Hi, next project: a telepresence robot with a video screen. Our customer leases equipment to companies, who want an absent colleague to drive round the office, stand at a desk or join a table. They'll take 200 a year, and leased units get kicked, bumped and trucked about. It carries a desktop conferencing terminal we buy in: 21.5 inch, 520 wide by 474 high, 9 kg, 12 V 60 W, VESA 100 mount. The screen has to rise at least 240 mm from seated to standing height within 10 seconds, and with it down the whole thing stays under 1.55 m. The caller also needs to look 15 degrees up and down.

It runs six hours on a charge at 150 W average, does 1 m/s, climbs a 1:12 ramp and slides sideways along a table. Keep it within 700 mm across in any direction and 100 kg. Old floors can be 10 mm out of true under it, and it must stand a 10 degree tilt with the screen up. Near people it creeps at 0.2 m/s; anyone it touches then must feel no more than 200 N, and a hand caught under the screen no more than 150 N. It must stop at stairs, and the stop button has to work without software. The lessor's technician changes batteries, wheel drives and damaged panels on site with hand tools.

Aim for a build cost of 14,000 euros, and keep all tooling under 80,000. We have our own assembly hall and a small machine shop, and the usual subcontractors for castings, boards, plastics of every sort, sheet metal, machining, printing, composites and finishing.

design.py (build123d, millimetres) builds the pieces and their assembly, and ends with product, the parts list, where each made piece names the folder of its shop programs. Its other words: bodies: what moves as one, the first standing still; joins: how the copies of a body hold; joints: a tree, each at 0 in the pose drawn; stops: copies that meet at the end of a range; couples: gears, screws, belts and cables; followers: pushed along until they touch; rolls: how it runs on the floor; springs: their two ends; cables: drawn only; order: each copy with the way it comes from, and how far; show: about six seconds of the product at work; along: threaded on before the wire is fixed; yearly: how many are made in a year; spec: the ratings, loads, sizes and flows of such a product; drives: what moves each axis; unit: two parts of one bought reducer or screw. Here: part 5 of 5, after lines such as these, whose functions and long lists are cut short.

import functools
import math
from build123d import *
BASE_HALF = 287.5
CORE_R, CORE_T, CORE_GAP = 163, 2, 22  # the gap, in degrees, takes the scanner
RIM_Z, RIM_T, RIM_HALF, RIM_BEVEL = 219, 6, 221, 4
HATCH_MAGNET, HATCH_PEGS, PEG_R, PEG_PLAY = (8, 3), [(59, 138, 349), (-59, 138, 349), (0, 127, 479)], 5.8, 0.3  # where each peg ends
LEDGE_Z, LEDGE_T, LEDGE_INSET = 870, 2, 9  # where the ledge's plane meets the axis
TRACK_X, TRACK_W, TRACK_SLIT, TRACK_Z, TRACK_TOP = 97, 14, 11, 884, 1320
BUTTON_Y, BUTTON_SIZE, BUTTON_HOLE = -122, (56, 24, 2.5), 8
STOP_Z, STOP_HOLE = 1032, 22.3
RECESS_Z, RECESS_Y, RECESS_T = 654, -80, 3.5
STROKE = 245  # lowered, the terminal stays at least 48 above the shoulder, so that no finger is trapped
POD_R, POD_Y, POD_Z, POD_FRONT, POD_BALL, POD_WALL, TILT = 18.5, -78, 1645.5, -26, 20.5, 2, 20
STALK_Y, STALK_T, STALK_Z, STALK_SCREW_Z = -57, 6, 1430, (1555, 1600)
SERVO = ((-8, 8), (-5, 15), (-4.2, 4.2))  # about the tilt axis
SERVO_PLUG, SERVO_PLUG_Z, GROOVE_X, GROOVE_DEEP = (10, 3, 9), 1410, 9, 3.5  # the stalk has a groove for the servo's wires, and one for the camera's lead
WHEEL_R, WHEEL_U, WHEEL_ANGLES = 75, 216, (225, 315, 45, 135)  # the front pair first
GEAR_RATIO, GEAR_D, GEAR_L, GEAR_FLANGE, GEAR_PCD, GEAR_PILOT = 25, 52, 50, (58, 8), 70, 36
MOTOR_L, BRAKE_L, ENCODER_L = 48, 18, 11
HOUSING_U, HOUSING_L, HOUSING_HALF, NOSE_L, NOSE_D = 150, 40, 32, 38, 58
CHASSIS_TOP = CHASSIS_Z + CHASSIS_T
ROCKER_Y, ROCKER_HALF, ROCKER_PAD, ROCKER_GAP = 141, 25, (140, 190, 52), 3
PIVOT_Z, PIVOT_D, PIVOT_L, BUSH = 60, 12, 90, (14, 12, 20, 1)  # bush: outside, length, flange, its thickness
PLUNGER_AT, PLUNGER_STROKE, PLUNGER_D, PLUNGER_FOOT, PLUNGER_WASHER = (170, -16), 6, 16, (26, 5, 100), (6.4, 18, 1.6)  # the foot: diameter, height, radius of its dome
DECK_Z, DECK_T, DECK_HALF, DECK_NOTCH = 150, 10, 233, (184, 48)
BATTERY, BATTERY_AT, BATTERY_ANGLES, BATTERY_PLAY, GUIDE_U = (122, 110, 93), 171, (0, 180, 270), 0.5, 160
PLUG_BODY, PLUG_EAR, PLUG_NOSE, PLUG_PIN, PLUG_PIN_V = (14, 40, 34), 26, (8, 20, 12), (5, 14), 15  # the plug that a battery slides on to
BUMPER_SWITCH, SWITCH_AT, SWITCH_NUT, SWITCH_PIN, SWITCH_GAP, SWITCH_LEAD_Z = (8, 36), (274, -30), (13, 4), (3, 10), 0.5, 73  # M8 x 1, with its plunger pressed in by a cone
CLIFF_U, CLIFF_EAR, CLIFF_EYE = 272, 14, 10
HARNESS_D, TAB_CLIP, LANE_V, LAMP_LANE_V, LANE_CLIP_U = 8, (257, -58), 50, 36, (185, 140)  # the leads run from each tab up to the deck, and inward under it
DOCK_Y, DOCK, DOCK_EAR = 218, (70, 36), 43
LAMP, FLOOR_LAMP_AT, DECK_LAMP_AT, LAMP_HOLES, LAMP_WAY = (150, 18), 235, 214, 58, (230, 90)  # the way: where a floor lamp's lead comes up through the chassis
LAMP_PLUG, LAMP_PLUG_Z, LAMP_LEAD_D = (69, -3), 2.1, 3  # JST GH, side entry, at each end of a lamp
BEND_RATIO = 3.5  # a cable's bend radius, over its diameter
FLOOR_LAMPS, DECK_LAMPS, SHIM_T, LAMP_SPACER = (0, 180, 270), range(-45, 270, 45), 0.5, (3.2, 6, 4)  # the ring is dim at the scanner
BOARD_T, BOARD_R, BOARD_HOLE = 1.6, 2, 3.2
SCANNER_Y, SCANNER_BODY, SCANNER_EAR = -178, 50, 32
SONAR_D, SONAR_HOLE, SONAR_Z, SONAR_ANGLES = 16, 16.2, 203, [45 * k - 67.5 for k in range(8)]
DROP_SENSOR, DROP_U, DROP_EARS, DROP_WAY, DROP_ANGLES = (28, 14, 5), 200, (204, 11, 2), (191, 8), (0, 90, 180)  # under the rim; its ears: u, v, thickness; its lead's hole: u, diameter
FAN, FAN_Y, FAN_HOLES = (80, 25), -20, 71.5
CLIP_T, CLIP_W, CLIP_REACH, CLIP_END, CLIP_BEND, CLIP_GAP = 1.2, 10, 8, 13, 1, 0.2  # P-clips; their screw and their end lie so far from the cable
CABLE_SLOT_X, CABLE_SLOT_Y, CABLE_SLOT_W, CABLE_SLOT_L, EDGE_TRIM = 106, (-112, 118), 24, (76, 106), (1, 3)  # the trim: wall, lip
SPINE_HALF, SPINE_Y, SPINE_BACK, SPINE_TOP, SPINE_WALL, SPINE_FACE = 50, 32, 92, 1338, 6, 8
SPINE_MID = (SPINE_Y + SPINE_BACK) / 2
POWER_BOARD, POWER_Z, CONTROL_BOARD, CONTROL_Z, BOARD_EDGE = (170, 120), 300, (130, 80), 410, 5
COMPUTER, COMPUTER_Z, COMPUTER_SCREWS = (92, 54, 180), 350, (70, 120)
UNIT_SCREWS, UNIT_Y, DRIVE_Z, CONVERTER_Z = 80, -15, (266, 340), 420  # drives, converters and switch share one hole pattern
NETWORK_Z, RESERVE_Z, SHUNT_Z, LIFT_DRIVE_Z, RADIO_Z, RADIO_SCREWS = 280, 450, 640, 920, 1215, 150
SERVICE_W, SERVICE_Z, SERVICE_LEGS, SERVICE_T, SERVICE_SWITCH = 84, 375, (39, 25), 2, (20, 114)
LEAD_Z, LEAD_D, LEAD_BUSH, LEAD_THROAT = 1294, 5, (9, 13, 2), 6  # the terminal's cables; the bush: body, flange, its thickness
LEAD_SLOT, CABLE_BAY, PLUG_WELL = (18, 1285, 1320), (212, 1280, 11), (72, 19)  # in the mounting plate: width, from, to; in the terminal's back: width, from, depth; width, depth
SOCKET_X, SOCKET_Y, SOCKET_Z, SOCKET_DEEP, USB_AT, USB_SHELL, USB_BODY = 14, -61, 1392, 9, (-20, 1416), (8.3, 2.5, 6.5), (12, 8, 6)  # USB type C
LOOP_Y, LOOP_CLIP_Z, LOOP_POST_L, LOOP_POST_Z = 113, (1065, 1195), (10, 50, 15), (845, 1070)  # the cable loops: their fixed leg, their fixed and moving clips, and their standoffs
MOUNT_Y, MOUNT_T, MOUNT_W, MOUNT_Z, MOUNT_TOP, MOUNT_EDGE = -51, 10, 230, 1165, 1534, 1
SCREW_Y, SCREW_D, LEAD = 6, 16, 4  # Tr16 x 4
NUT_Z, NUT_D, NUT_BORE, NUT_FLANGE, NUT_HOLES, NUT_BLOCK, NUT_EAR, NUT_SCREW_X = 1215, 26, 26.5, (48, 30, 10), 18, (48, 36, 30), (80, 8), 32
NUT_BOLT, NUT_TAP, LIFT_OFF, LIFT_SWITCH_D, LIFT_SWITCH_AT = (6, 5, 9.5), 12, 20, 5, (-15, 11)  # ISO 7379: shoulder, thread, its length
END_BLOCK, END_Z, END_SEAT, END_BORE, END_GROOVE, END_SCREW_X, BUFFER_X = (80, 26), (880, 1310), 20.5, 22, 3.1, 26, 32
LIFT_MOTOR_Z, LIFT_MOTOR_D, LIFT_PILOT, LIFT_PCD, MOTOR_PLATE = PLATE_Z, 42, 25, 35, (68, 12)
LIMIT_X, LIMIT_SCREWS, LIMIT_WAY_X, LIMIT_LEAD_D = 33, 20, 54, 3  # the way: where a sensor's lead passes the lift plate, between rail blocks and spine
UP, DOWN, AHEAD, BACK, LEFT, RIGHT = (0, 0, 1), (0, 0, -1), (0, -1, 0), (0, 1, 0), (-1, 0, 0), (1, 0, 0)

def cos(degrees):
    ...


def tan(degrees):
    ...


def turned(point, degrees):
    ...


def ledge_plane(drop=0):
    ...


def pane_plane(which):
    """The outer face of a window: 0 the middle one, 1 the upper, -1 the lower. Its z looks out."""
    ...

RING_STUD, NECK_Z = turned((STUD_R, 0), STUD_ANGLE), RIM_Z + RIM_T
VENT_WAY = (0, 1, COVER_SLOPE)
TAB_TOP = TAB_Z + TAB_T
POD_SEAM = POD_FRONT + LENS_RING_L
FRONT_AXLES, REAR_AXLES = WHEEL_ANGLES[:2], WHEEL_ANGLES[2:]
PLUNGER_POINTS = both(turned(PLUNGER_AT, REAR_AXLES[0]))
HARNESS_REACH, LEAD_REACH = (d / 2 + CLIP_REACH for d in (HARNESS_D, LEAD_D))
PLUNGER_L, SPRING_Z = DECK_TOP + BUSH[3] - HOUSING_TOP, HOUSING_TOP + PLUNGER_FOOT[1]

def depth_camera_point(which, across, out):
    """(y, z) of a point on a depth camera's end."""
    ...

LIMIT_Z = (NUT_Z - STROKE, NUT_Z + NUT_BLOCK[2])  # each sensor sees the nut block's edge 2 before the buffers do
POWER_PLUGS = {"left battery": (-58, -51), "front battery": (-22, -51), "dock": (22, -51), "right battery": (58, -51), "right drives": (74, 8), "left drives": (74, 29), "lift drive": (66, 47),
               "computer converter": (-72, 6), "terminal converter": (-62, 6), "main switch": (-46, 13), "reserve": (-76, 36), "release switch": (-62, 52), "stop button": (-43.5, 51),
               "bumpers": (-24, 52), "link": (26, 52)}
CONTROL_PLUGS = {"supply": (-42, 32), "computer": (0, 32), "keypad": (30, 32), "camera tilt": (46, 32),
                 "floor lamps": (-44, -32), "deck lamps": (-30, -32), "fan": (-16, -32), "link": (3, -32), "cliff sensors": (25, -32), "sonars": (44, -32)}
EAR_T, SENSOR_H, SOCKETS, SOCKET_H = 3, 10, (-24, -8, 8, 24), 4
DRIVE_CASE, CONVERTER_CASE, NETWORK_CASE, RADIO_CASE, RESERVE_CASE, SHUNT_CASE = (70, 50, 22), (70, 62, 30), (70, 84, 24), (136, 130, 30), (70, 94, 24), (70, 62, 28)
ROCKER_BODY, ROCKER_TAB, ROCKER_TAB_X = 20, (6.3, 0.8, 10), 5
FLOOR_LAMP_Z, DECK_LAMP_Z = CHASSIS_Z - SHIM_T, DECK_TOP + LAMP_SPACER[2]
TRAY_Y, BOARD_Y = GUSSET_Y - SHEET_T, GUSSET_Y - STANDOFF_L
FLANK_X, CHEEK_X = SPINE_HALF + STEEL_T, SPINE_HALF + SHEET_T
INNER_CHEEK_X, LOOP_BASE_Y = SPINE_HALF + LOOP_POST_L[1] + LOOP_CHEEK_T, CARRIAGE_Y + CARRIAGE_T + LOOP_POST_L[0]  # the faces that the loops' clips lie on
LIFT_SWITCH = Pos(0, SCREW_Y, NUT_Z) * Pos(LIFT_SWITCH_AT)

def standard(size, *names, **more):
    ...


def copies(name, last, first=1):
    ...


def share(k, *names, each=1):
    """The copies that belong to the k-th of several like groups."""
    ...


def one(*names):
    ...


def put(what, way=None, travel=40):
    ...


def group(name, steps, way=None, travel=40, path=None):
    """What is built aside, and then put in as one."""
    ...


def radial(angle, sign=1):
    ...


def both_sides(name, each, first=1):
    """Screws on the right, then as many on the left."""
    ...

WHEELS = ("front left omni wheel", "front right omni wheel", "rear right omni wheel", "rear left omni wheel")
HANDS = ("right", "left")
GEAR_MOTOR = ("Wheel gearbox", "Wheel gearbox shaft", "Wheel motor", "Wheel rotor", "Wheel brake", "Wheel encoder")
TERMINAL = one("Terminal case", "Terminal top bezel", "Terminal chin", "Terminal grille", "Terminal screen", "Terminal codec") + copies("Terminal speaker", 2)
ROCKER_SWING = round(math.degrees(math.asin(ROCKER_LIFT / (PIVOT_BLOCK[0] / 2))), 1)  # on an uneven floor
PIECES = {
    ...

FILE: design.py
    **standard("ISO4762 M3x16", "Limit sensor screw"),
    **standard("ISO4762 M4x8", "Ring screw, nylon patch", "Key screw, nylon patch", "Pillar screw, nylon patch"),
    **standard("ISO4762 M4x12", "Neck screw, nylon patch", finish="blackened steel"),
    **standard("ISO4762 M4x14", "Carriage screw"),
    **standard("ISO4762 M4x16", "Rail screw", finish="blackened steel"),
    **standard("ISO4762 M4x20", "Arm screw", "Lift motor screw"),
    **standard("ISO4762 M4x25", "Bell screw, nylon patch"),
    **standard("ISO4762 M4x30", "Fan screw"),
    **standard("ISO4762 M5x10", "Gusset screw, thread lock", "Bracket screw, thread lock", "Cheek screw, thread lock"),
    **standard("ISO4762 M5x16", "Gearbox screw", "Nut block screw"),
    **standard("ISO4762 M5x20", "Rim screw, nylon patch", "Core post screw"),
    **standard("ISO4762 M5x45", "Block screw"),
    **standard("ISO4762 M6x12", "Gusset foot screw, thread lock"),
    **standard("ISO4762 M6x20", "Housing screw", "Wheel screw, thread lock"),
    **standard("ISO4762 M8x30", "Spine screw"),
    **standard("ISO10642 M4x16", "Terminal screw", finish="blackened steel"),
    **standard("ISO10642 M4x20", "Mounting screw", "Plug cover screw, nylon patch", finish="blackened steel"),
    **standard("ISO10642 M6x16", "Lift plate screw"),
}


def drive_housing(k):
    """What stands still in a wheel's drive."""
    return (share(k, "Wheel housing", "Wheel circlip", "Wheel gearbox", "Wheel motor", "Wheel brake", "Wheel encoder")
            + share(k, "Wheel bearing outer", "Housing dowel", each=2) + share(k, "Housing screw", "Gearbox screw", each=4))


def drive_wheel(k):
    return (share(k, "Wheel shaft", "Bearing spacer", "Wheel key", "Coupling key", "Motor hub", "Coupling spider", "Shaft hub", "Wheel gearbox shaft",
                  "Omni wheel", "Omni wheel rollers", "Wheel washer", "Wheel screw, thread lock") + share(k, "Wheel bearing inner", "Hub screw, thread lock", each=2))


BODIES = {
    "base": one("Chassis"),
    "rocker": one("Rocker", "Rocker block") + copies("Rocker bush", 2) + copies("Rocker screw", 4) + drive_housing(3) + drive_housing(4),
    **{name: drive_wheel(k) for k, name in enumerate(WHEELS, 1)},
    **{name + " rotor": share(k, "Wheel rotor") for k, name in enumerate(WHEELS, 1)},
    "lead screw": one("Lead screw", "Screw collar", "Bearing nut, thread lock", "Lift coupling", "Lift motor shaft") + copies("Lift bearing inner", 3) + copies("Coupling screw, thread lock", 2),
    **{name + " plunger": share(k, "Rocker plunger", "Plunger washer", "Plunger screw, thread lock") for k, name in enumerate(HANDS, 1)},
    "nut": one("Lead nut"),
    "head": (one("Carriage", "Nut block", "Lift switch", "Lift switch plunger", "Mounting plate", "Camera stalk", "Servo holder", "Tilt servo", "Servo plug", "Camera plug", "Plug cover") + TERMINAL
             + share(1, "Lift arm", "Nut bolt, thread lock", "Nut block screw", "Stalk screw, nylon patch", "Lead bush", "Clip standoff", "Plug cover screw, nylon patch", each=2)
             + copies("Loop clip", 4, 3) + copies("Harness screw, nylon patch", 14, 13)
             + share(1, "Rail block", "Terminal screw", each=4) + share(1, "Arm screw", "Mounting screw", each=6) + copies("Carriage screw", 16)),
    "hatch": one("Hatch") + copies("Hatch magnet", 3),
    "camera": one("Tilt servo shaft", "Pod right", "Pod left", "Camera module", "Lens ring"),
}

SHELLS = ("Bell front-1", "Bell rear-1", "Waist front-1", "Waist rear-1", "Tower front-1", "Tower rear-1")
# Each clip, its shell, and the screw whose head it snaps round
CLIPS = [(f"{clip} {name}-{2 * level + rear + 1}", SHELLS[2 * pair + rear], f"{screw}, nylon patch-{4 * level + 2 * rear + (hand * way > 0) + 1}")
         for clip, screw, levels in (("Shell clip", "Ring screw", ((0, -1), (1, 1), (1, -1), (2, 1))), ("Bell clip", "Neck screw", ((0, 1),)))
         for level, (pair, way) in enumerate(levels) for rear in (0, 1) for name, hand in (("right", 1), ("left", -1))]
COVER_CLIPS = [(f"Cover clip {hand}-{k}", f"Base cover {HANDS[k - 1]}-1", f"Pillar screw, nylon patch-{n}") for hand, studs in zip(HANDS, ((3, 1), (2, 4))) for k, n in enumerate(studs, 1)]
JOINS = [
    *[[bush, "Rocker block-1", "press"] for bush in copies("Rocker bush", 2)],
    *[[bush, "Deck-1", "press"] for bush in copies("Plunger bush", 2)],
    *[[lap, shell, "glue"] for lap in copies("Skirt lap", 4) + copies("Skirt hanger", 4) for shell in one("Skirt", "Skirt band")],
    *[[*share(k, "Pillar insert", "Skirt hanger"), "press"] for k in range(1, 5)],
    *[["Vent panel-1", half, "snap"] for half in one("Base cover right", "Base cover left")],
    *[[magnet, seat, "glue"] for name, count, seat in (("Hatch", 3, "Hatch-1"), ("Sill", 3, "Hatch sill-1")) for magnet in copies(name + " magnet", count)],
    *[join for k in (1, 2) for join in ([f"Bell lug-{k}", SHELLS[k - 1], "glue"], [*share(k, "Lug insert", "Bell lug"), "press"])],
    *[[tongue, "Tower front-1", "glue"] for tongue in copies("Seam tongue", 4)],
    *[[pin, plate, "press"] for k, plate in ((1, "Chassis-1"), (2, "Rocker-1")) for pin in share(k, "Housing dowel", each=4)],
    *[[ring, f"Wheel shaft-{k}", "press"] for k in range(1, 5) for ring in share(k, "Wheel bearing inner", each=2)],
    *[[ring, "Lead screw-1", "press"] for ring in copies("Lift bearing inner", 3)],
    *[[pin, "Lift plate-1", "press"] for pin in copies("Block dowel", 4)],
    *[[buffer, f"Bearing block-{k}", "glue"] for k in (1, 2) for buffer in share(k, "Lift buffer", each=2)],
    *[[piece, "Tray-1", "press"] for piece in copies("Board standoff", 10)],  # self-clinching
    *[[sensor, "Slot core-1", "glue"] for sensor in copies("Sonar", 8)],
    *[join for clip, shell, screw in CLIPS + COVER_CLIPS for join in ([clip, shell, "glue"], [clip, screw, "snap"])],
    *[[trim, "Deck-1", "glue"] for trim in copies("Side slot trim", 2) + one("Front slot trim", "Rear slot trim")],
    *[[bush, "Carriage-1", "press"] for bush in copies("Lead bush", 2)],
    *[[bush, "Chassis-1", "press"] for bush in copies("Lamp bush", 5)],
    *[[grommet, "Lift plate-1", "press"] for grommet in copies("Lift plate grommet", 2)],
    *[[window, "Sensor bezel-1", "glue"] for window in one("Front window") + copies("Slope window", 2)],
    *[[*one(a, b), "glue"] for a, b in (("Skirt band", "Skirt"), ("Skirt panel", "Skirt"), ("Hatch sill", "Bell rear"), ("Lift switch", "Nut block"), ("Servo plug", "Camera stalk"),
                                        ("Sensor bezel", "Waist front"), ("Tower face", "Tower front"), ("Ledge plate", "Tower front"), ("Ledge keypad", "Ledge plate"), ("Tower panel", "Tower rear"),
                                        ("Tilt servo", "Servo holder"), ("Servo holder", "Camera stalk"), ("Camera module", "Pod left"), ("Pod right", "Pod left"), ("Lens ring", "Pod right"))],
    *[[*share(k, "Lift circlip", "Bearing block"), "snap"] for k in (1, 2)],
    *[[switch, "Service bracket-1", "snap"] for switch in one("Main switch", "Release switch")],
]


def drive_order(k):
    out, inward = radial(WHEEL_ANGLES[k - 1]), radial(WHEEL_ANGLES[k - 1], -1)
    bearings = [share(n, "Wheel bearing inner", "Wheel bearing outer") for n in (2 * k - 1, 2 * k)]
    screws = share(k, "Hub screw, thread lock", each=2)
    steps = [put(f"Wheel housing-{k}"),
             *group(f"wheel shaft {k}", [put(f"Wheel shaft-{k}"), put(bearings[0], out, 55), put(f"Bearing spacer-{k}", out), put(bearings[1], out), put(f"Coupling key-{k}", UP, 10),
                                         put(f"Shaft hub-{k}", inward, 20), put(screws[1], UP, 10)], out, 75),
             put(f"Wheel circlip-{k}", out, 25), put(f"Wheel key-{k}", UP, 6),
             *group(f"gear motor {k}", [put(share(k, *GEAR_MOTOR)), put(f"Motor hub-{k}", out, 20), put(screws[0], UP, 10), put(f"Coupling spider-{k}", out, 10)], inward, 30),
             put(share(k, "Gearbox screw", each=4), inward, 20),
             put(share(k, "Omni wheel", "Omni wheel rollers"), out, 55), put(f"Wheel washer-{k}", out, 10), put(f"Wheel screw, thread lock-{k}", out, 25)]
    return [put(share(k, "Housing dowel", each=2), UP, 15), *group(f"drive {k}", steps, UP, 160), put(share(k, "Housing screw", each=4), UP, 25)]


def shell_steps(k):
    """A shell, and the clips that are bonded into it."""
    return [put(SHELLS[k - 1]), put([clip for clip, shell, _ in CLIPS if shell == SHELLS[k - 1]], BACK if k % 2 else AHEAD, 60)]


def ring_order(k):
    """A bright ring between its two bulkheads."""
    under, over = (share(n, "Ring screw, nylon patch", each=4) for n in (2 * k - 1, 2 * k))
    return [*group(f"ring {k}", [put(f"Bright ring-{k}"), put(f"Bulkhead-{2 * k - 1}", DOWN, 10), put(under, DOWN, 12)], UP, 830), put(share(k, "Bulkhead screw, thread lock", each=4), UP, 12),
            put(f"Bulkhead-{2 * k}", UP, 820), put(over, UP, 12)]


def bracket_order(k):
    return [put(f"Ring bracket-{2 * k - 1}", RIGHT), put(f"Ring bracket-{2 * k}", LEFT), *both_sides("Bracket screw, thread lock", 2, 4 * k - 3)]


def tab_order(k):
    """A bumper tab with all that it carries."""
    under, over = (f"Bumper switch nut-{n}" for n in (k, k + 4))
    steps = [put(f"Bumper tab-{k}"), put(f"Cliff sensor-{k}", UP, 15), put(share(k, "Cliff sensor screw", each=2), UP, 10), put(share(k, "Bumper switch", "Bumper switch plunger") + [over], UP, 25), put(under, DOWN, 10),
             put(share(k, "Buffer upper plate", "Buffer rubber", "Buffer lower plate"), UP, 20), put(f"Buffer screw, nylon patch-{k}", DOWN, 10),
             put(f"Harness clip-{k}", UP, 10), put(f"Harness screw, nylon patch-{k}", UP, 10)]
    return [*group(f"bumper tab {k}", steps, radial(WHEEL_ANGLES[k - 1]), 60), put(share(k, "Tab screw, thread lock", each=2), UP, 25)]


def bell_steps(k):
    return [*shell_steps(k), *group(f"bell lug {k}", [put(f"Bell lug-{k}"), put(f"Lug insert-{k}", UP, 10)], BACK if k % 2 else AHEAD, 30)]


def battery_order(k):
    out = radial(BATTERY_ANGLES[k - 1])
    steps = [put(f"Battery-{k}"), put(f"Battery handle-{k}", out, 10), put(share(k, "Battery screw, nylon patch", each=2), out, 12)]
    return [*group(f"battery {k}", steps, out, 160), put(share(k, "Handle screw, nylon patch", each=2), UP, 12)]


def cover_order(k):
    half, out = f"Base cover {HANDS[k - 1]}-1", radial(180 * (k - 1))
    return group(f"cover {k}", [put(half), put([clip for clip, shell, _ in COVER_CLIPS if shell == half], DOWN, 30)], out, 300)


# Service: the hatch pulls off its magnets and the waist's halves off their clips. The bell's halves, which guard the boards, each have a screw under the waist; a key screw stops a half that is put
# on the wrong side. The base opens with the robot on its wheels: the vent panel and the cover's halves pull off their clips, and after four screws the skirt lifts off. Each battery then slides
# out after two screws, and unplugs itself. With the chassis on a block, a tab comes off after two screws, and its drive after four: 4 up off its dowels, and outward; a rear one lifts its plunger.
# With the cover off, half of the light deck draws out sideways after two screws, one from each strap.
# The tower's rear comes off after two screws, and bares the threads for two lifting eyes, for crating.
ORDER = [
    put("Chassis-1"), *drive_order(1), *drive_order(2),
    *group("rocker", [put("Rocker-1"),
                      *group("pivot", [put("Rocker block-1"), put("Rocker bush-1", AHEAD, 15), put("Rocker bush-2", BACK, 15), put("Rocker yoke-1", UP), put("Rocker pin-1", BACK, 95),
                                       put("Pin screw, thread lock-1", UP, 20)], UP),
                      put(copies("Rocker screw", 4), DOWN, 25), *drive_order(3), *drive_order(4)], UP, 160),
    put("Chassis tail-1", DOWN, 20), put(copies("Yoke screw", 4), DOWN, 25),
    put(copies("Battery plug", 3), UP), put(copies("Battery plug screw", 6), UP, 15), put(copies("Battery guide", 6), UP, 10), put(copies("Guide screw, thread lock", 6), UP, 25),
    put(copies("Lamp washer", 6), DOWN, 5), put(copies("Floor lamp", 3), DOWN, 10), put(copies("Lamp screw", 6), DOWN, 10), put(copies("Lamp bush", 5), DOWN, 15),
    put(one("Dock block") + copies("Dock contact", 2), UP), put(copies("Dock screw", 2), UP, 15),
    put(copies("Tab spacer", 8), UP, 10), *[step for k in range(1, 5) for step in tab_order(k)],
    put(copies("Post", 6), UP, 120), put(copies("Post screw", 6), DOWN, 25),
    *group("deck", [put("Deck-1"), put(copies("Side slot trim", 2) + one("Front slot trim", "Rear slot trim"), UP, 15),
                    put(copies("Harness clip", 12, 5) + copies("Lamp clip", 5), DOWN, 10), put(copies("Harness screw, nylon patch", 12, 5) + copies("Lamp clip screw, nylon patch", 5), DOWN, 10),
                    put(copies("Plunger bush", 2), UP, 15), put(copies("Rocker spring", 2), DOWN, 10), put(copies("Rocker plunger", 2), DOWN, 60), put(copies("Plunger washer", 2), UP, 5),
                    put(copies("Plunger screw, thread lock", 2), UP, 15),
                    put("Spine-1", UP), put(copies("Spine screw", 4), DOWN, 35), put("Gusset right-1", RIGHT), put("Gusset left-1", LEFT), *both_sides("Gusset screw, thread lock", 4),
                    put(copies("Gusset foot screw, thread lock", 4), UP, 15), put(copies("Core post", 4), UP, 20), put(copies("Core post screw", 4), DOWN, 25)], UP, 60),
    put(copies("Deck screw", 6), UP, 30),
    put("Laser scanner-1", UP), put(copies("Scanner screw", 2), UP, 15), put("Fan-1", UP, 320), put(copies("Fan screw", 4), UP, 35),
    put(copies("Lamp spacer", 14), UP, 5), put(copies("Deck lamp", 7), UP, 10), put(copies("Deck lamp screw", 14), UP, 15),
    put("Light deck right-1", RIGHT, 300), put("Light deck left-1", LEFT, 300), put(copies("Light strap", 2), UP, 20), put(copies("Strap screw, nylon patch", 4), UP, 15),
    *group("core", [put("Slot core-1"), *[put(f"Sonar-{k}", radial(a, -1), 20) for k, a in enumerate(SONAR_ANGLES, 1)]], UP, 1160),
    *group("rim", [put("Bell rim-1"), put(copies("Drop sensor", 3), DOWN, 10), put(copies("Drop sensor screw", 6), DOWN, 10)], UP, 1130),
    put("Bell neck-1", UP, 1120), put(copies("Rim screw, nylon patch", 4), UP, 25), put(copies("Neck screw, nylon patch", 4), UP, 15),
    *group("tray", [put("Tray-1"), put(copies("Board standoff", 10), BACK, 15), put("Computer-1", BACK), put(copies("Computer screw, thread lock", 4), AHEAD, 12)], AHEAD, 80),
    put(copies("Tray screw, thread lock", 4), AHEAD, 12), put(one("Power board", "Control board"), AHEAD, 20), put(copies("Board screw", 10), AHEAD, 12),
    put(copies("Servo drive", 2) + one("Terminal converter"), RIGHT), put(copies("Servo drive", 4, 3) + one("Computer converter"), LEFT), *both_sides("Unit screw, thread lock", 6),
    put(one("Network switch", "Reserve battery"), BACK), put(copies("Rear unit screw, nylon patch", 4), BACK, 15),
    *group("service bracket", [put("Service bracket-1"), put(one("Main switch", "Release switch"), UP, 35)], BACK), put(copies("Service screw, thread lock", 2), BACK, 12),
    *bracket_order(1), *ring_order(1), put(copies("Key screw, nylon patch", 2), DOWN, 12),
    *group("depth cameras", [put("Camera cheek-1"), put(copies("Depth camera", 3), LEFT, 20), put("Camera cheek-2", LEFT, 20), *both_sides("Depth camera screw", 6)], AHEAD, 100), *both_sides("Cheek screw, thread lock", 2),
    *bracket_order(2), *ring_order(2),
    *group("lift", [
        put("Lift plate-1"), put(copies("Rail", 2), AHEAD, 20), put(copies("Rail screw", 16), AHEAD, 25), put(copies("Limit sensor", 2), AHEAD, 15), put(copies("Limit sensor screw", 4), AHEAD, 20),
        put(copies("Lift plate grommet", 2), AHEAD, 15),
        *group("lead screw", [put(one("Lead screw", "Lead nut")),
                              *group("nut block", [put("Nut block-1"), put(one("Lift switch", "Lift switch plunger"), UP, 35)], UP, 170), put(copies("Nut bolt, thread lock", 2), DOWN, 45),
                              *group("fixed bearing", [put("Bearing block-1"), *[put(share(k, "Lift bearing inner", "Lift bearing outer"), UP, 25) for k in (1, 2)], put("Lift circlip-1", UP, 10),
                                                       put(copies("Lift buffer", 2), UP, 10)], DOWN, 60),
                              put("Screw collar-1", DOWN), put("Bearing nut, thread lock-1", DOWN, 30)], AHEAD, 50),
        put(copies("Block dowel", 2), BACK, 20), put(copies("Block screw", 2), AHEAD, 50),
        *group("carriage", [put("Carriage-1"), put(copies("Rail block", 4), BACK, 30), put(copies("Carriage screw", 16), AHEAD, 20), put(copies("Lift arm", 2), AHEAD, 30), put(copies("Arm screw", 6), BACK, 25),
                            put(copies("Lead bush", 2), AHEAD, 12), put(copies("Clip standoff", 2), BACK, 10), put(copies("Loop clip", 4, 3), BACK, 10), put(copies("Harness screw, nylon patch", 14, 13), BACK, 10)], UP, 200),
        put(copies("Nut block screw", 2), AHEAD, 20),
        *group("floating bearing", [put("Bearing block-2"), put(share(3, "Lift bearing inner", "Lift bearing outer"), DOWN, 25), put("Lift circlip-2", DOWN, 10), put(copies("Lift buffer", 4, 3), DOWN, 10)], UP, 30),
        put(copies("Block dowel", 4, 3), BACK, 20), put(copies("Block screw", 4, 3), AHEAD, 50),
        *group("lift motor", [put("Motor plate-1"), put(one("Lift motor", "Lift motor shaft"), DOWN), put(copies("Lift motor screw", 4), UP, 25), put("Lift coupling-1", UP, 20), put("Coupling screw, thread lock-1", RIGHT, 12)], DOWN, 20),
        put(copies("Block screw", 6, 5), AHEAD, 50), put("Coupling screw, thread lock-2", RIGHT, 12), put(copies("Face standoff", 4), AHEAD, 10)], path=[[0, -2, 0], [0, 0, 100], [0, -100, 0]]),
    put(copies("Lift plate screw", 8), AHEAD, 20),
    put(["Shunt regulator-1", "Servo drive-5", "Access point-1"], BACK), put(copies("Rear unit screw, nylon patch", 10, 5), BACK, 15), *both_sides("Cable clip", 2), *both_sides("Clip screw, nylon patch", 2),
    *both_sides("Loop standoff", 2), *both_sides("Loop cheek", 1), *both_sides("Cheek standoff", 2), *both_sides("Loop clip", 1), *both_sides("Loop clip screw", 1),
    put("Loop clip nut-1", LEFT, 8), put("Loop clip nut-2", RIGHT, 8), *both_sides("Loop cheek", 1, 3), *both_sides("Loop cheek screw, nylon patch", 2), put(copies("Rear standoff", 2), BACK, 10),
    *battery_order(1), *battery_order(2), *battery_order(3),
    *group("skirt", [put("Skirt-1"), put(copies("Skirt lap", 4) + copies("Skirt hanger", 4), UP, 20), put("Skirt band-1", UP, 40), put("Skirt panel-1", BACK, 20), put(copies("Pillar insert", 4), UP, 10),
                     put(copies("Pillar screw, nylon patch", 4), UP, 12)], UP, 1320),
    put(copies("Skirt screw, nylon patch", 4), UP, 10), *cover_order(1), *cover_order(2), put("Vent panel-1", Vector(VENT_WAY).normalized(), 20),
    *group("tower front", [*shell_steps(5), put(copies("Seam tongue", 4), BACK, 30), put("Tower face-1", AHEAD, 10), put("Ledge plate-1", UP, 10), put("Ledge keypad-1", UP, 10)], AHEAD, 220), put(copies("Face screw, nylon patch", 4), AHEAD, 15),
    *group("tower rear", [*shell_steps(6), put("Tower panel-1", AHEAD, 60), put("Stop button-1", BACK, 50), put("Stop button nut-1", AHEAD, 20), put("Stop button contacts-1", AHEAD, 20)], BACK, 220), put(copies("Panel screw, nylon patch", 2), BACK, 15),
    put("Mounting plate-1", AHEAD, 20), put(copies("Mounting screw", 6), AHEAD, 25),
    *group("terminal", [put(TERMINAL),
                        *group("camera", [put("Camera stalk-1"), put("Servo plug-1", BACK, 10),
                                          *group("pod", [put("Servo holder-1"), put(one("Tilt servo", "Tilt servo shaft"), RIGHT, 30), put("Pod left-1", LEFT, 30), put("Camera module-1", RIGHT, 30),
                                                         put("Pod right-1", RIGHT, 30), put("Lens ring-1", AHEAD, 10)], AHEAD, 20)], BACK, 60),
                        put(copies("Stalk screw, nylon patch", 2), BACK, 15)], AHEAD, 60),
    put(copies("Terminal screw", 4), BACK, 20), put("Camera plug-1", BACK, 25), put("Plug cover-1", BACK, 20), put(copies("Plug cover screw, nylon patch", 2), BACK, 25),
    *group("bell front", bell_steps(1), AHEAD, 260),
    *group("bell rear", [*bell_steps(2), *group("sill", [put("Hatch sill-1"), put(copies("Sill magnet", 3), BACK, 20)], AHEAD, 60)], BACK, 260), put(copies("Bell screw, nylon patch", 2), UP, 30),
    *group("waist front", [*shell_steps(3), *group("bezel", [put("Sensor bezel-1"), *[put(name, pane_plane(which).z_dir, 10) for name, which in (("Front window-1", 0), ("Slope window-1", -1), ("Slope window-2", 1))]], AHEAD, 80)],
           AHEAD, 220),
    *group("waist rear", shell_steps(4), BACK, 220),
    *group("hatch", [put("Hatch-1"), put(copies("Hatch magnet", 3), AHEAD, 10)], BACK, 60),
]

JOINTS = [
    {"name": "rocker", "type": "hinge", "on": "base", "moves": "rocker", "at": [0, ROCKER_Y, PIVOT_Z], "axis": BACK, "range": [-ROCKER_SWING, ROCKER_SWING], "holds_by": "load"},
    *[{"name": name + part, "type": "hinge", "on": "base" if a in FRONT_AXLES else "rocker", "moves": name + part, "at": [*turned((u, 0), a), WHEEL_R], "axis": radial(a)}
      for name, a in zip(WHEELS, WHEEL_ANGLES) for part, u in (("", WHEEL_U), (" rotor", HOUSING_U - GEAR_L - MOTOR_L / 2))],
    *[{"name": name + " plunger", "type": "slide", "on": "base", "moves": name + " plunger", "at": [*p, DECK_Z], "axis": UP, "range": [0, PLUNGER_STROKE]} for name, p in zip(HANDS, PLUNGER_POINTS)],
    {"name": "lift", "type": "slide", "on": "base", "moves": "nut", "at": [0, SCREW_Y, NUT_Z], "axis": UP, "range": [-STROKE, 0]},
    {"name": "lift-off", "type": "slide", "on": "nut", "moves": "head", "at": [0, SCREW_Y, NUT_Z], "axis": UP, "range": [0, LIFT_OFF], "after": {"lift": -STROKE}, "holds_by": "load"},
    {"name": "lead screw", "type": "hinge", "on": "base", "moves": "lead screw", "at": [0, SCREW_Y, END_Z[0]], "axis": UP},
    {"name": "camera tilt", "type": "hinge", "on": "head", "moves": "camera", "at": [0, POD_Y, POD_Z], "axis": RIGHT, "range": [-TILT, TILT]},
    {"name": "hatch", "type": "slide", "on": "base", "moves": "hatch", "at": HATCH_PEGS[0], "axis": BACK, "range": [0, 60], "loose": True, "holds_by": one("Hatch magnet", "Sill magnet")},
]


def cable(d, colour, *way):
    """A cable along corner points, each corner rounded. A body's name says what carries the points after it; the cable hangs free between two bodies."""
    runs = [("base", [])]
    for item in way:
        if isinstance(item, str):
            runs.append((item, []))
        else:
            runs[-1][1].append(Vector(item))
    through = []
    for body, points in (run for run in runs if run[1]):
        marks = [(points[0], points[1] - points[0])]
        for before, corner, after in zip(points, points[1:], points[2:]):
            a, b = (corner - before).normalized(), (after - corner).normalized()
            half = a.get_angle(b) / 2
            radius = BEND_RATIO * d
            marks += [(corner - a * radius * tan(half), a), (corner + (b - a).normalized() * radius * (1 / cos(half) - 1), a + b), (corner + b * radius * tan(half), b)]
        marks.append((points[-1], points[-1] - points[-2]))
        through += [[body, [round(v, 3) for v in p], [round(v, 4) for v in t.normalized()]] for p, t in marks]
    return {"d": d, "finish": colour + " rubber", "through": through}


def twin(d, colours, *way):
    """Two wires, out and back, that are tied side by side and end level."""
    along = {0: (Vector(way[1]) - Vector(way[0])).normalized(), len(way) - 1: (Vector(way[-1]) - Vector(way[-2])).normalized()}
    moved = lambda k, aside: Vector(way[k]) + aside - (along[k] * aside.dot(along[k]) if k in along else Vector())
    return [cable(d, colour, *[p if isinstance(p, str) else moved(k, Vector(s, 0, s) * 0.55 * d) for k, p in enumerate(way)]) for s, colour in zip((1, -1), colours)]


def plug(plugs, board_z, name, y):
    """Out of a plug on a board, to a corner at y."""
    x, z = plugs[name]
    return (x, BOARD_Y - BOARD_T, board_z + z), (x, y, board_z + z)


def socket(side, k, z, case, x):
    """From a corner at x, into the k-th socket of a unit on a gusset."""
    return (side * x, UNIT_Y + SOCKETS[k], z), (side * (FLANK_X + case[2] + SOCKET_H), UNIT_Y + SOCKETS[k], z)


def lift_socket(k):
    y = SPINE_BACK + DRIVE_CASE[2] + SOCKET_H
    return (0, y + 24, LIFT_DRIVE_Z + SOCKETS[k]), (0, y, LIFT_DRIVE_Z + SOCKETS[k])


def spun(angle, *points):
    """Points turned about the robot's axis."""
    return [(*turned(p[:2], angle), p[2]) for p in points]


def round_the_loop(s, aside, x, y):
    """From the spine at x and y, down through the fixed clip, round the loop between its cheeks, and up through the clip on the carriage.
    The loop is 320 long from clip to clip; its bottom lies at 1000 with the head raised, and at 878 with it lowered, and is drawn as a plain curve"""
    fixed, moving = (s * (INNER_CHEEK_X + CLIP_AXIS), LOOP_Y + aside), (s * (TRACK_X + HARNESS_REACH), LOOP_BASE_Y + CLIP_AXIS - aside)
    return [(s * x, y, 1150 + aside), (*fixed, 1150 + aside), (*fixed, 1030), "head", (*moving, 1100), (*moving, 1230)]


def to_terminal(s):
    """Up the spine through two clips, round the loop that follows the lift, through its bush and a track, and along the terminal's bay into its socket."""
    clip_x, bay_y = SPINE_HALF + LEAD_D / 2 + CLIP_T, MOUNT_Y - CABLE_BAY[2] / 2
    return [(s * 76, 12, 520), (s * 76, 12, 780), (s * clip_x, CLIP_Y, 830), *round_the_loop(s, 1.5, clip_x, CLIP_Y), (s * TRACK_X, 14, 1262), (s * TRACK_X, 14, LEAD_Z), (s * TRACK_X, bay_y, LEAD_Z),
            (s * SOCKET_X, bay_y, 1335), (s * SOCKET_X, SOCKET_Y, 1365), (s * SOCKET_X, SOCKET_Y, SOCKET_Z + SOCKET_DEEP)]


def beside_the_loop(s, z):
    """A thin lead, spiral-wrapped to one of the terminal's from z on."""
    return [(s * 56, CLIP_Y + 6, z), *round_the_loop(s, -2.5, 56, CLIP_Y + 6)]


def to_lift_switch():
    """From the lower sensor's socket, round the loop, and behind the carriage, between its rail blocks, to the nut block."""
    top = LIFT_SWITCH.position + Vector(0, 0, NUT_BLOCK[2])
    return [*reversed(lift_socket(2)), (-58, 124, 950), *beside_the_loop(-1, 1000), (-90, 2.5, 1230), (-40, 2.5, 1230), top + Vector(-25, -6, 22), top + Vector(0, 0, 22), top]


def to_the_shelf(lane, x, z):
    """Round the left side, and up to a switch's tabs."""
    y = SERVICE_SWITCH[1] - ROCKER_TAB_X
    return [(-lane, -40, 345), (-lane, 40, 345), (-62, y + 8, z), (x, y, z), (x, y, SERVICE_Z + SERVICE_T - ROCKER_BODY - ROCKER_TAB[2])]


def from_tab(angle, upper, side):
    """One of the four leads of a tab: from its cliff sensor or, if upper, its bumper switch, through the tab's clip, round the wheel up to the deck, and inward through two more clips."""
    aside, lift = 1.6 * side, 1.6 if upper else -1.6
    u, z, under = TAB_CLIP[0] + aside, TAB_TOP + CLIP_AXIS + lift, DECK_Z - CLIP_AXIS + lift
    start = ([(SWITCH_AT[0] - BUMPER_SWITCH[0] / 2 - 1, SWITCH_AT[1] - aside, SWITCH_LEAD_Z), (u - 2, SWITCH_AT[1] - aside, SWITCH_LEAD_Z), (u, -49, z)] if upper
             else [(CLIFF_U + aside, -10, TAB_TOP + 8), (CLIFF_U + aside, -17, TAB_TOP + 8), (u, -30, z)])
    return [*spun(angle, *start, (u, -88, z)), *spun(angle - 45, (222 + aside, 66, under), (205, LANE_V - aside, under), (92, LANE_V - aside, under))]


def tab_to_tab(angle, upper):
    out = from_tab(angle, upper, 1)
    return [*out, *spun(angle - 45, (LANE_V, 92, out[-1][2])), *reversed(from_tab(angle + 90, upper, -1))]


def to_floor_lamp(angle, end, start=118):
    """Outward under the deck through a clip, down through a bush in the chassis, and into the plug at one end of a floor lamp."""
    (u, v), lane, under, z = LAMP_WAY, end * LAMP_LANE_V, DECK_Z - CLIP_T - LEAD_D / 2, FLOOR_LAMP_Z - BOARD_T - LAMP_PLUG_Z
    return spun(angle, (start, lane, under), (u, lane, under), (u, end * 64, under), (u, end * v, 70), (u, end * v, z), (FLOOR_LAMP_AT + LAMP_PLUG[1], end * (LAMP_PLUG[0] + 2), z))


def to_deck_lamp(angle, end):
    """From half way to the next deck lamp, into the plug at one end."""
    u = DECK_LAMP_AT - LAMP_PLUG[1]
    return spun(angle, *[(u, end * v, LAMP_TOP + LAMP_PLUG_Z) for v in (u * tan(22.5), LAMP_PLUG[0] + 2)])


def to_drop_sensor(angle, side):
    """Over the bell's neck, and down through it and the rim."""
    return spun(angle, *[(DROP_WAY[0], 1.6 * side, z) for z in (NECK_Z + 18, RIM_Z)])


def to_battery_plug(angle, side):
    return spun(angle, (100, side * 50, 112), (100, side * 14, 112), (100, side * 14, PACK_Z))


def down_the_front(x, z):
    """Through the deck's front slot."""
    return [(x, -120, 215), (x, -105, 175), (x, -105, z)]


def in_pod(*points):
    return [(x, POD_Y + y, POD_Z + z) for x, y, z in points]


power, control = functools.partial(plug, POWER_PLUGS, POWER_Z), functools.partial(plug, CONTROL_PLUGS, CONTROL_Z)
LOWER, UPPER = DRIVE_Z
PACK_U, PACK_Z, CLIP_Y, CLIP_AXIS, THIN_Z = CABLE_SLOT_X, CHASSIS_TOP + PLUG_BODY[2], SPINE_MID + LEAD_REACH, CLIP_T + HARNESS_D / 2, LEAD_Z + 8.5
MOTOR_XY, MOTOR_Z = (HOUSING_U - GEAR_L - 20) * cos(45), WHEEL_R + GEAR_D / 2 + 9
PORT_X, PORT_Y, COMPUTER_TOP = NETWORK_CASE[1] / 2 - 4, SPINE_BACK + 12, COMPUTER_Z + COMPUTER[2] / 2
SONAR_BACK, LAMP_TOP, PLUG_Y, FOOT_Z = CORE_R - 16, DECK_LAMP_Z + BOARD_T, STALK_Y + STALK_T + SERVO_PLUG[1] / 2, STALK_Z - POD_Z
SIDES = ((1, "right"), (-1, "left"))

# Supply rails
#   PACK     three 25.2 V 15 Ah packs, each through a 30 A fuse and an ideal diode: no pack feeds another, and an empty plug is dead. A pack is live only while one pole of the main switch closes its enable input
#   CHARGE   the dock's 10 A, through a 20 A fuse and a diode to each pack: the contacts are dead until docked. Each pack's own board watches its cells and its thermistor
#   DRIVE    PACK through two relays in series: 25 A, 40 A for a second; a fused outlet for each pair of wheel drives, and one for the lift drive. What the wheels give back, 115 W at most on a
#            1:12 ramp, goes into the shunt regulator at 31.5 V: over the packs' 29.4, and under the surge diodes' 33.3
#   BRAKE    from between those relays, through a small relay and a 1.5 A fuse: 1 A for the four brakes, and the wheel drives' safe torque off. The motors can't feed it once a contact is open
#   SYSTEM   PACK through a 10 A fuse and the main switch's other pole: both converters, and the relays' coils
#   RELEASE  SYSTEM or, if that is dead, the reserve battery (24 V 1 A for 45 minutes, kept charged from SYSTEM), through the release switch while it is held and a contact of the stop button, to the
#            wheel drives' brake release inputs: the robot then rolls on 40 N
#   12 V     terminal converter, 8 A: terminal with its camera, scanner and access point, 6.1 A together
#   12 V     computer converter, 6.5 A: computer, control board and network switch
#   5 V      regulator on the control board, 1 A: controller, sonars, drop and cliff sensors, tilt servo
# Motors and their drivers
#   wheel motors 1 to 4, each with brake and encoder: servo drives 3, 1, 2 and 4 (10 A, 25 A peak), one cable each; supply, BRAKE, RELEASE and CAN come in one cable a side
#   lift motor with encoder, and both limit sensors: servo drive 5. The lift switch lies in series with the lower sensor, so the nut stops 3 mm after the head does, and can only go up
#   tilt servo with its potentiometer: pulses and 5 V from the control board
# Stop circuit: SYSTEM, release switch, the four bumper switches, then for each of two channels one contact of the stop button, two relays' coils, and a transistor of the controller. The first
#   channel has the first relay and the precharge relay, the second the second relay and the brakes'. Either alone cuts DRIVE and BRAKE: the torque goes and the brakes close within 30 ms, with no
#   firmware; the call goes on. The controller closes the second relay and the precharge relay, lets 10 ohms charge the drives, and then closes the first. It reads DRIVE at each step and so finds
#   a welded contact; it restarts after the stop button only from the keypad, and bridges the bumper only to back off. Each of these leads has a plug of its own kind
# Sensors and the rest: scanner on Ethernet; depth cameras on the computer's USB, the lowest of which sees the floor ahead; sonars and drop sensors on RS-485, cliff sensors on a bus of their own,
#   and keypad, fan and both chains of lamps, on the control board; the link cable takes CAN and the stop circuit's signals from board to board
CABLES = [
    # Packs, dock, main switch and brake release
    *[cable(6, "red", *power(f"{name} battery", -110), (s * 58, -110, 194), (s * PACK_U, -62, 194), (s * PACK_U, 0, 194), (s * PACK_U, 0, PACK_Z)) for s, name in SIDES],
    cable(6, "red", *power("front battery", -PACK_U), (-8, -PACK_U, 160), (-8, -PACK_U, PACK_Z)),
    cable(6, "red", *power("dock", -PACK_U), (22, -PACK_U, 126), (22, DOCK_Y, 126), (22, DOCK_Y, CHASSIS_TOP + 10)),
    cable(5, "red", *power("main switch", -122), (-96, -112, 322), *to_the_shelf(122, SERVICE_SWITCH[0], 322)),
    cable(3, "brown", *[(SERVICE_SWITCH[0] - 10, SERVICE_SWITCH[1] + ROCKER_TAB_X, z) for z in (SERVICE_Z + SERVICE_T - ROCKER_BODY - ROCKER_TAB[2], 136)], (50, 100, 112), *to_battery_plug(0, 1)),
    *[cable(3, "brown", *reversed(to_battery_plug(a, -1)), *to_battery_plug(a - 90, 1)) for a in (0, 270)],
    cable(3, "yellow", *power("release switch", -100), (-100, -94, 352), *to_the_shelf(128, -SERVICE_SWITCH[0], 332)),
    *twin(2, ("red", "black"), *power("reserve", -104), (-104, -96, 342), (-120, -30, 380), (-112, 40, 420), (-62, 102, RESERVE_Z), (-RESERVE_CASE[1] / 2, 102, RESERVE_Z)),
    # Wheel drives
    *[cable(6, "red", *power(f"{name} drives", y), (s * x, y, z), *socket(s, 1, UPPER, DRIVE_CASE, x)) for s, name, x, y, z in ((1, "right", 122, -108, 308), (-1, "left", 104, -114, 296))],
    *[cable(6, "red", *reversed(socket(s, 2, UPPER, DRIVE_CASE, 104)), *socket(s, 2, LOWER, DRIVE_CASE, 104)) for s, _ in SIDES],
    cable(5, "red", *reversed(socket(1, 3, LOWER, DRIVE_CASE, 116)), (116, 9, 470), (91, 4, 520), (91, 4, 570), (84, 56, 610), (66, SPINE_BACK + 10, SHUNT_Z), (SHUNT_CASE[1] / 2 + SOCKET_H, SPINE_BACK + 10, SHUNT_Z)),
    *[cable(6, "orange", (s * MOTOR_XY, -MOTOR_XY, MOTOR_Z), (s * MOTOR_XY, -MOTOR_XY, 133), (s * 101, -24, 133), (s * 101, -24, 215), *socket(s, 0, LOWER, DRIVE_CASE, 104)) for s, _ in SIDES],
    *[cable(6, "orange", "rocker", (s * MOTOR_XY, MOTOR_XY, MOTOR_Z), (s * MOTOR_XY, MOTOR_XY, 133), (s * 76, 42.5, 133),
            "base", (s * 104, 22, 162), (s * 104, 22, 250), *socket(s, 3, UPPER, DRIVE_CASE, 104)) for s, _ in SIDES],
    # Lift
    cable(5, "red", *power("lift drive", -106), (58, -106, 478), (86, -20, 515), (86, -20, 785), (86, 70, 830), (66, 124, 885), *lift_socket(0)),
    cable(5, "orange", (-LIFT_MOTOR_D / 2, SCREW_Y, 715), (-62, SCREW_Y, 715), (-62, SCREW_Y, 765), (-86, 0, 800), (-86, 70, 840), (-66, 124, 900), *lift_socket(1)),
    cable(LIMIT_LEAD_D, "grey", (LIMIT_X + 7, 19, LIMIT_Z[0]), (LIMIT_WAY_X, 19, LIMIT_Z[0]), (LIMIT_WAY_X, 48, LIMIT_Z[0]), (66, 70, 950), (66, 124, 930), *lift_socket(2)),
    cable(LIMIT_LEAD_D, "grey", (LIMIT_X + 7, 19, LIMIT_Z[1]), (LIMIT_WAY_X, 19, LIMIT_Z[1]), (LIMIT_WAY_X, 48, LIMIT_Z[1]), (LIMIT_WAY_X, 48, 1000), (72, 70, 975), (72, 124, 950), *lift_socket(3)),
    *twin(2, ("brown", "blue"), *to_lift_switch()),
    # Converters and what they feed
    cable(4, "red", *power("terminal converter", -130), (90, -126, 285), (114, -70, 345), *socket(1, 0, CONVERTER_Z, CONVERTER_CASE, 106)),
    cable(4, "red", *power("computer converter", -108), (-110, -94, 316), *socket(-1, 0, CONVERTER_Z, CONVERTER_CASE, 106)),
    cable(4, "black", *reversed(socket(1, 1, CONVERTER_Z, CONVERTER_CASE, 114)), (114, -23, 300), (118, -46, 176), (56, -124, 176), (10, -130, 176), (10, SCANNER_Y + SCANNER_BODY / 2, 176)),
    cable(4, "black", *reversed(socket(1, 2, CONVERTER_Z, CONVERTER_CASE, 106)), (106, -7, 470), (66, 0, 520), (66, 0, 770), (92, 40, 830), (92, 114, 1000), (26, 114, 1080), (26, 114, RADIO_Z - RADIO_CASE[0] / 2)),
    cable(5, "black", *reversed(socket(1, 3, CONVERTER_Z, CONVERTER_CASE, 108)), (108, 9, 475), *to_terminal(1)),
    cable(4, "black", *reversed(socket(-1, 1, CONVERTER_Z, CONVERTER_CASE, 104)), (-104, -23, 484), (-40, -62, 484), (-40, -62, COMPUTER_TOP)),
    cable(4, "black", *control("supply", -100), (-42, -100, 496), (-104, -7, 496), *socket(-1, 2, CONVERTER_Z, CONVERTER_CASE, 104)),
    cable(4, "black", *reversed(socket(-1, 3, CONVERTER_Z, CONVERTER_CASE, 104)), (-104, 60, 340), (-104, PORT_Y, NETWORK_Z), (-PORT_X, PORT_Y, NETWORK_Z)),
    # Ethernet and USB
    cable(5, "blue", (-PORT_X, PORT_Y, NETWORK_Z + 18), (-76, PORT_Y, NETWORK_Z + 18), (-76, 45, 470), *to_terminal(-1)),
    cable(5, "blue", (PORT_X, PORT_Y, NETWORK_Z + 18), (66, PORT_Y, NETWORK_Z + 18), (66, 45, 470), (64, 22, 520), (64, 22, 800), (74, 50, 850), (80, 106, 1000), (56, 106, 1080), (40, 106, 1110),
          (40, 106, RADIO_Z - RADIO_CASE[0] / 2)),
    cable(5, "blue", (PORT_X, PORT_Y, NETWORK_Z), (92, PORT_Y, NETWORK_Z), (92, 60, 430), (88, 0, 486), (40, -62, 486), (40, -62, COMPUTER_TOP)),
    cable(5, "blue", (PORT_X, PORT_Y, NETWORK_Z - 18), (64, PORT_Y, NETWORK_Z - 18), (64, PORT_Y, 168), (128, 70, 168), (128, -60, 168), (60, -132, 168), (0, -132, 168), (0, SCANNER_Y + SCANNER_BODY / 2, 168)),
    cable(4, "black", (-24, -50, COMPUTER_TOP), (-24, -50, 607), (-24, *depth_camera_point(-1, 10, 0))),
    cable(4, "black", (-12, -35, COMPUTER_TOP), (-12, -35, RECESS_Z), (-12, *depth_camera_point(0, 0, -10))),
    cable(4, "black", (24, -40, COMPUTER_TOP), (24, -40, 695), (24, *depth_camera_point(1, -10, 0))),
    cable(4, "black", *control("computer", -100), (0, -100, 484), (0, -62, 484), (0, -62, COMPUTER_TOP)),
    # Stop button and bumper
    cable(4, "yellow", *power("stop button", -112), (-56, -110, 480), (-66, -30, 522), (-66, -30, 640), (-66, 24, 740), (-66, 24, 800), (-72, 50, 850), (-72, 108, 1000), (-40, 108, STOP_Z - 10), (-15, 108, STOP_Z - 10)),
    cable(3, "yellow", *power("bumpers", -118), *down_the_front(-20, 128), (-20, -76, 128), (-60, -76, 146), *reversed(from_tab(225, True, 1))),
    *[cable(3, "yellow", *tab_to_tab(a, True)) for a in (315, 45, 135)],
    cable(3, "yellow", *power("bumpers", -114), *down_the_front(14, 134), (14, -66, 134), (LANE_V, -66, 146), *reversed(from_tab(315, True, -1))),
    cable(3, "grey", *power("link", -98), *reversed(control("link", -98))),
    # Sensors, lamps, fan and keypad
    cable(3, "grey", *control("cliff sensors", -122), *down_the_front(29, 128), (26, -70, 128), (LANE_V + 2, -70, 143), *reversed(from_tab(315, False, -1))),
    *[cable(3, "grey", *tab_to_tab(a, False)) for a in (315, 45, 135)],
    cable(3, "grey", *control("sonars", -122), *spun(SONAR_ANGLES[0], (128, -3, SONAR_Z), (SONAR_BACK, -3, SONAR_Z))),
    *[cable(3, "grey", *spun(a, (SONAR_BACK, 3, SONAR_Z), (132, 3, SONAR_Z)), *spun(b, (132, -3, SONAR_Z), (SONAR_BACK, -3, SONAR_Z))) for a, b in zip(SONAR_ANGLES, SONAR_ANGLES[1:])],
    cable(3, "grey", *spun(SONAR_ANGLES[-1], (SONAR_BACK, 3, SONAR_Z), (132, 3, SONAR_Z), (132, 3, NECK_Z + 18)), *spun(225, (165, 0, NECK_Z + 18)), *to_drop_sensor(DROP_ANGLES[-1], 1)),
    *[cable(3, "grey", *reversed(to_drop_sensor(a, -1)), *spun(a - 45, (165, 0, NECK_Z + 18)), *to_drop_sensor(a - 90, 1)) for a in DROP_ANGLES[1:]],
    cable(LAMP_LEAD_D, "black", *control("floor lamps", -122), *down_the_front(-LAMP_LANE_V, 0)[:2], *to_floor_lamp(270, -1, 105)),
    cable(LAMP_LEAD_D, "black", *reversed(to_floor_lamp(270, 1)), (54, -86, 124), (86, -54, 124), *to_floor_lamp(0, -1)),
    cable(LAMP_LEAD_D, "black", *reversed(to_floor_lamp(0, 1)), (86, 54, 120), (60, 76, 120), (-60, 76, 120), (-86, 54, 120), *to_floor_lamp(180, -1)),
    cable(2.5, "white", *control("deck lamps", -126), (-40, -122, 170), *spun(DECK_LAMPS[-1], (185, 90, 168)), *to_deck_lamp(DECK_LAMPS[-1], 1)),
    *[cable(2.5, "white", *reversed(to_deck_lamp(a, 1)), to_deck_lamp(b, -1)[1]) for a, b in zip(DECK_LAMPS, DECK_LAMPS[1:])],
    cable(4, "grey", *control("fan", -126), (0, -122, 176), (0, FAN_Y - FAN[0] / 2, 176)),
    cable(3, "grey", *control("keypad", -97), (30, -97, 495), (66, -36, 522), (66, -36, 785), *[ledge_plane().from_local_coords((0, BUTTON_Y, z)) for z in (-35, LEDGE_T)]),
    # The tilt servo's lead and its three wires; the camera's flat leads for supply and video, from its plug in the terminal
    cable(3, "grey", *control("camera tilt", -97), (46, -97, 490), (82, -32, 512), (82, 18, 522), (82, 18, 780), *beside_the_loop(1, 830), (TRACK_X, 19, 1266), (TRACK_X, 19, THIN_Z), (TRACK_X, -55, THIN_Z),
          (26, -55, 1342), (26, -55, 1364), (GROOVE_X, PLUG_Y, 1388), (GROOVE_X, PLUG_Y, SERVO_PLUG_Z)),
    *[cable(0.6, colour, "head", *[(GROOVE_X + k, PLUG_Y, z) for z in (SERVO_PLUG_Z + SERVO_PLUG[2], STALK_Z - 4)],
            *in_pod((GROOVE_X + k, 22.5, FOOT_Z - 4), (GROOVE_X + k, 22.5, -36), (2 + k, 22.5, -30), (2 + k, 22.5, 0), (2 + k, SERVO[1][1], 0))) for k, colour in ((-1, "brown"), (0, "red"), (1, "orange"))],
    *[cable(0.3, "brown", "head", (USB_AT[0] + k, STALK_Y + 1.5, USB_AT[1] + USB_BODY[1] / 2), (USB_AT[0] + k, STALK_Y + 1.5, STALK_Z - 6),
            *in_pod((k - GROOVE_X, 22.5, FOOT_Z - 2), (k - GROOVE_X, 22.5, -36), (k - 2, 22.5, -30), (k - 2, 21.5, -21), (k - 2, 21.5, -6.6), (k - 2, -5, -6.6)),
            "camera", *in_pod((k - 2, -10.5, -3), (k - 2, POD_SEAM + 8, -3))) for k in (-1, 1)],
]

product = {
    "name": "Telepresence robot",
    "yearly": 200,
    "pieces": PIECES,
    "bodies": BODIES,
    "joins": JOINS,
    "joints": JOINTS,
    "stops": [{"joint": "lift", "at": 0, "between": ["Carriage-1", "Lift buffer-3"]}, {"joint": "lift", "at": -STROKE, "between": ["Carriage-1", "Lift buffer-1"]},
              *[{"joint": "rocker", "at": s * ROCKER_SWING, "between": ["Rocker block-1", "Rocker yoke-1"]} for s in (-1, 1)],
              {"joint": "lift-off", "at": 0, "between": one("Nut block", "Lead nut")}, {"joint": "lift-off", "at": LIFT_OFF, "between": one("Nut bolt, thread lock", "Lead nut")},
              *[{"joint": name + " plunger", "at": at, "between": share(k, piece, "Plunger bush")} for k, name in enumerate(HANDS, 1) for at, piece in ((0, "Plunger washer"), (PLUNGER_STROKE, "Rocker plunger"))]],
    "followers": [{"joint": name + " plunger", "between": [f"Rocker plunger-{k}", f"Wheel housing-{k + 2}"], "toward": -1} for k, name in enumerate(HANDS, 1)],
    "springs": [{"copy": f"Rocker spring-{k}", "from": [name + " plunger", [*p, SPRING_Z]], "to": ["base", [*p, DECK_Z]]} for k, (name, p) in enumerate(zip(HANDS, PLUNGER_POINTS), 1)],
    "couples": [*[{"follows": name + " rotor", "drive": name, "ratio": GEAR_RATIO, "between": share(k, "Wheel rotor", "Wheel gearbox shaft"), "unit": True} for k, name in enumerate(WHEELS, 1)],
                {"follows": "lead screw", "drive": "lift", "ratio": -360 / LEAD, "between": ["Lead screw-1", "Lead nut-1"], "unit": True}],
    # A wheel's motor gives 0.4 N m at 3500 rpm, and the lift's 0.24 N m at 2400. The controller keeps to 1 m/s and 0.5 m/s2, and lowers the head at 15 mm/s. It slows at 1 m/s2, in 580 mm, to 0.2 m/s for an obstacle or an edge:
    # from there the brakes stop it in 14 mm ahead and 17.5 on a diagonal, their delay included: within the bumper's travel, and within the 31 mm by which a cliff sensor leads its wheel
    "drives": [*[{"joint": name, "by": share(k, "Wheel motor", "Wheel rotor"), "rated": 7, "peak": 12, "speed": 840, "brake": True} for k, name in enumerate(WHEELS, 1)],
               {"joint": "lift", "by": ["Lift motor-1", "Lift motor shaft-1"], "rated": 300, "peak": 450, "speed": 40},
               {"joint": "camera tilt", "by": ["Tilt servo-1", "Tilt servo shaft-1"], "rated": 0.02, "peak": 0.06, "speed": 20}],
    "rolls": {"along": AHEAD, "wheels": [[name, f"Omni wheel rollers-{k}"] for k, name in enumerate(WHEELS, 1)]},
    "cables": CABLES,
    "order": ORDER,
    "show": [{"light": True, "seconds": 0.3}, {"move": {"roll": 600}, "seconds": 2}, {"move": {"lift": -STROKE, "camera tilt": -TILT}, "seconds": 1.8}, {"move": {"camera tilt": TILT}, "seconds": 0.8},
             {"move": {"lift": 0, "camera tilt": 0}, "seconds": 1.8}],
    "spec": {"size": [2 * BASE_HALF, 2 * BASE_HALF, POD_Z + POD_R], "grams": 84400, "volts": 25.2, "watts": 150, "run_hours": 6, "mates": [["Mounting plate-1", "VESA 100"]]},
}
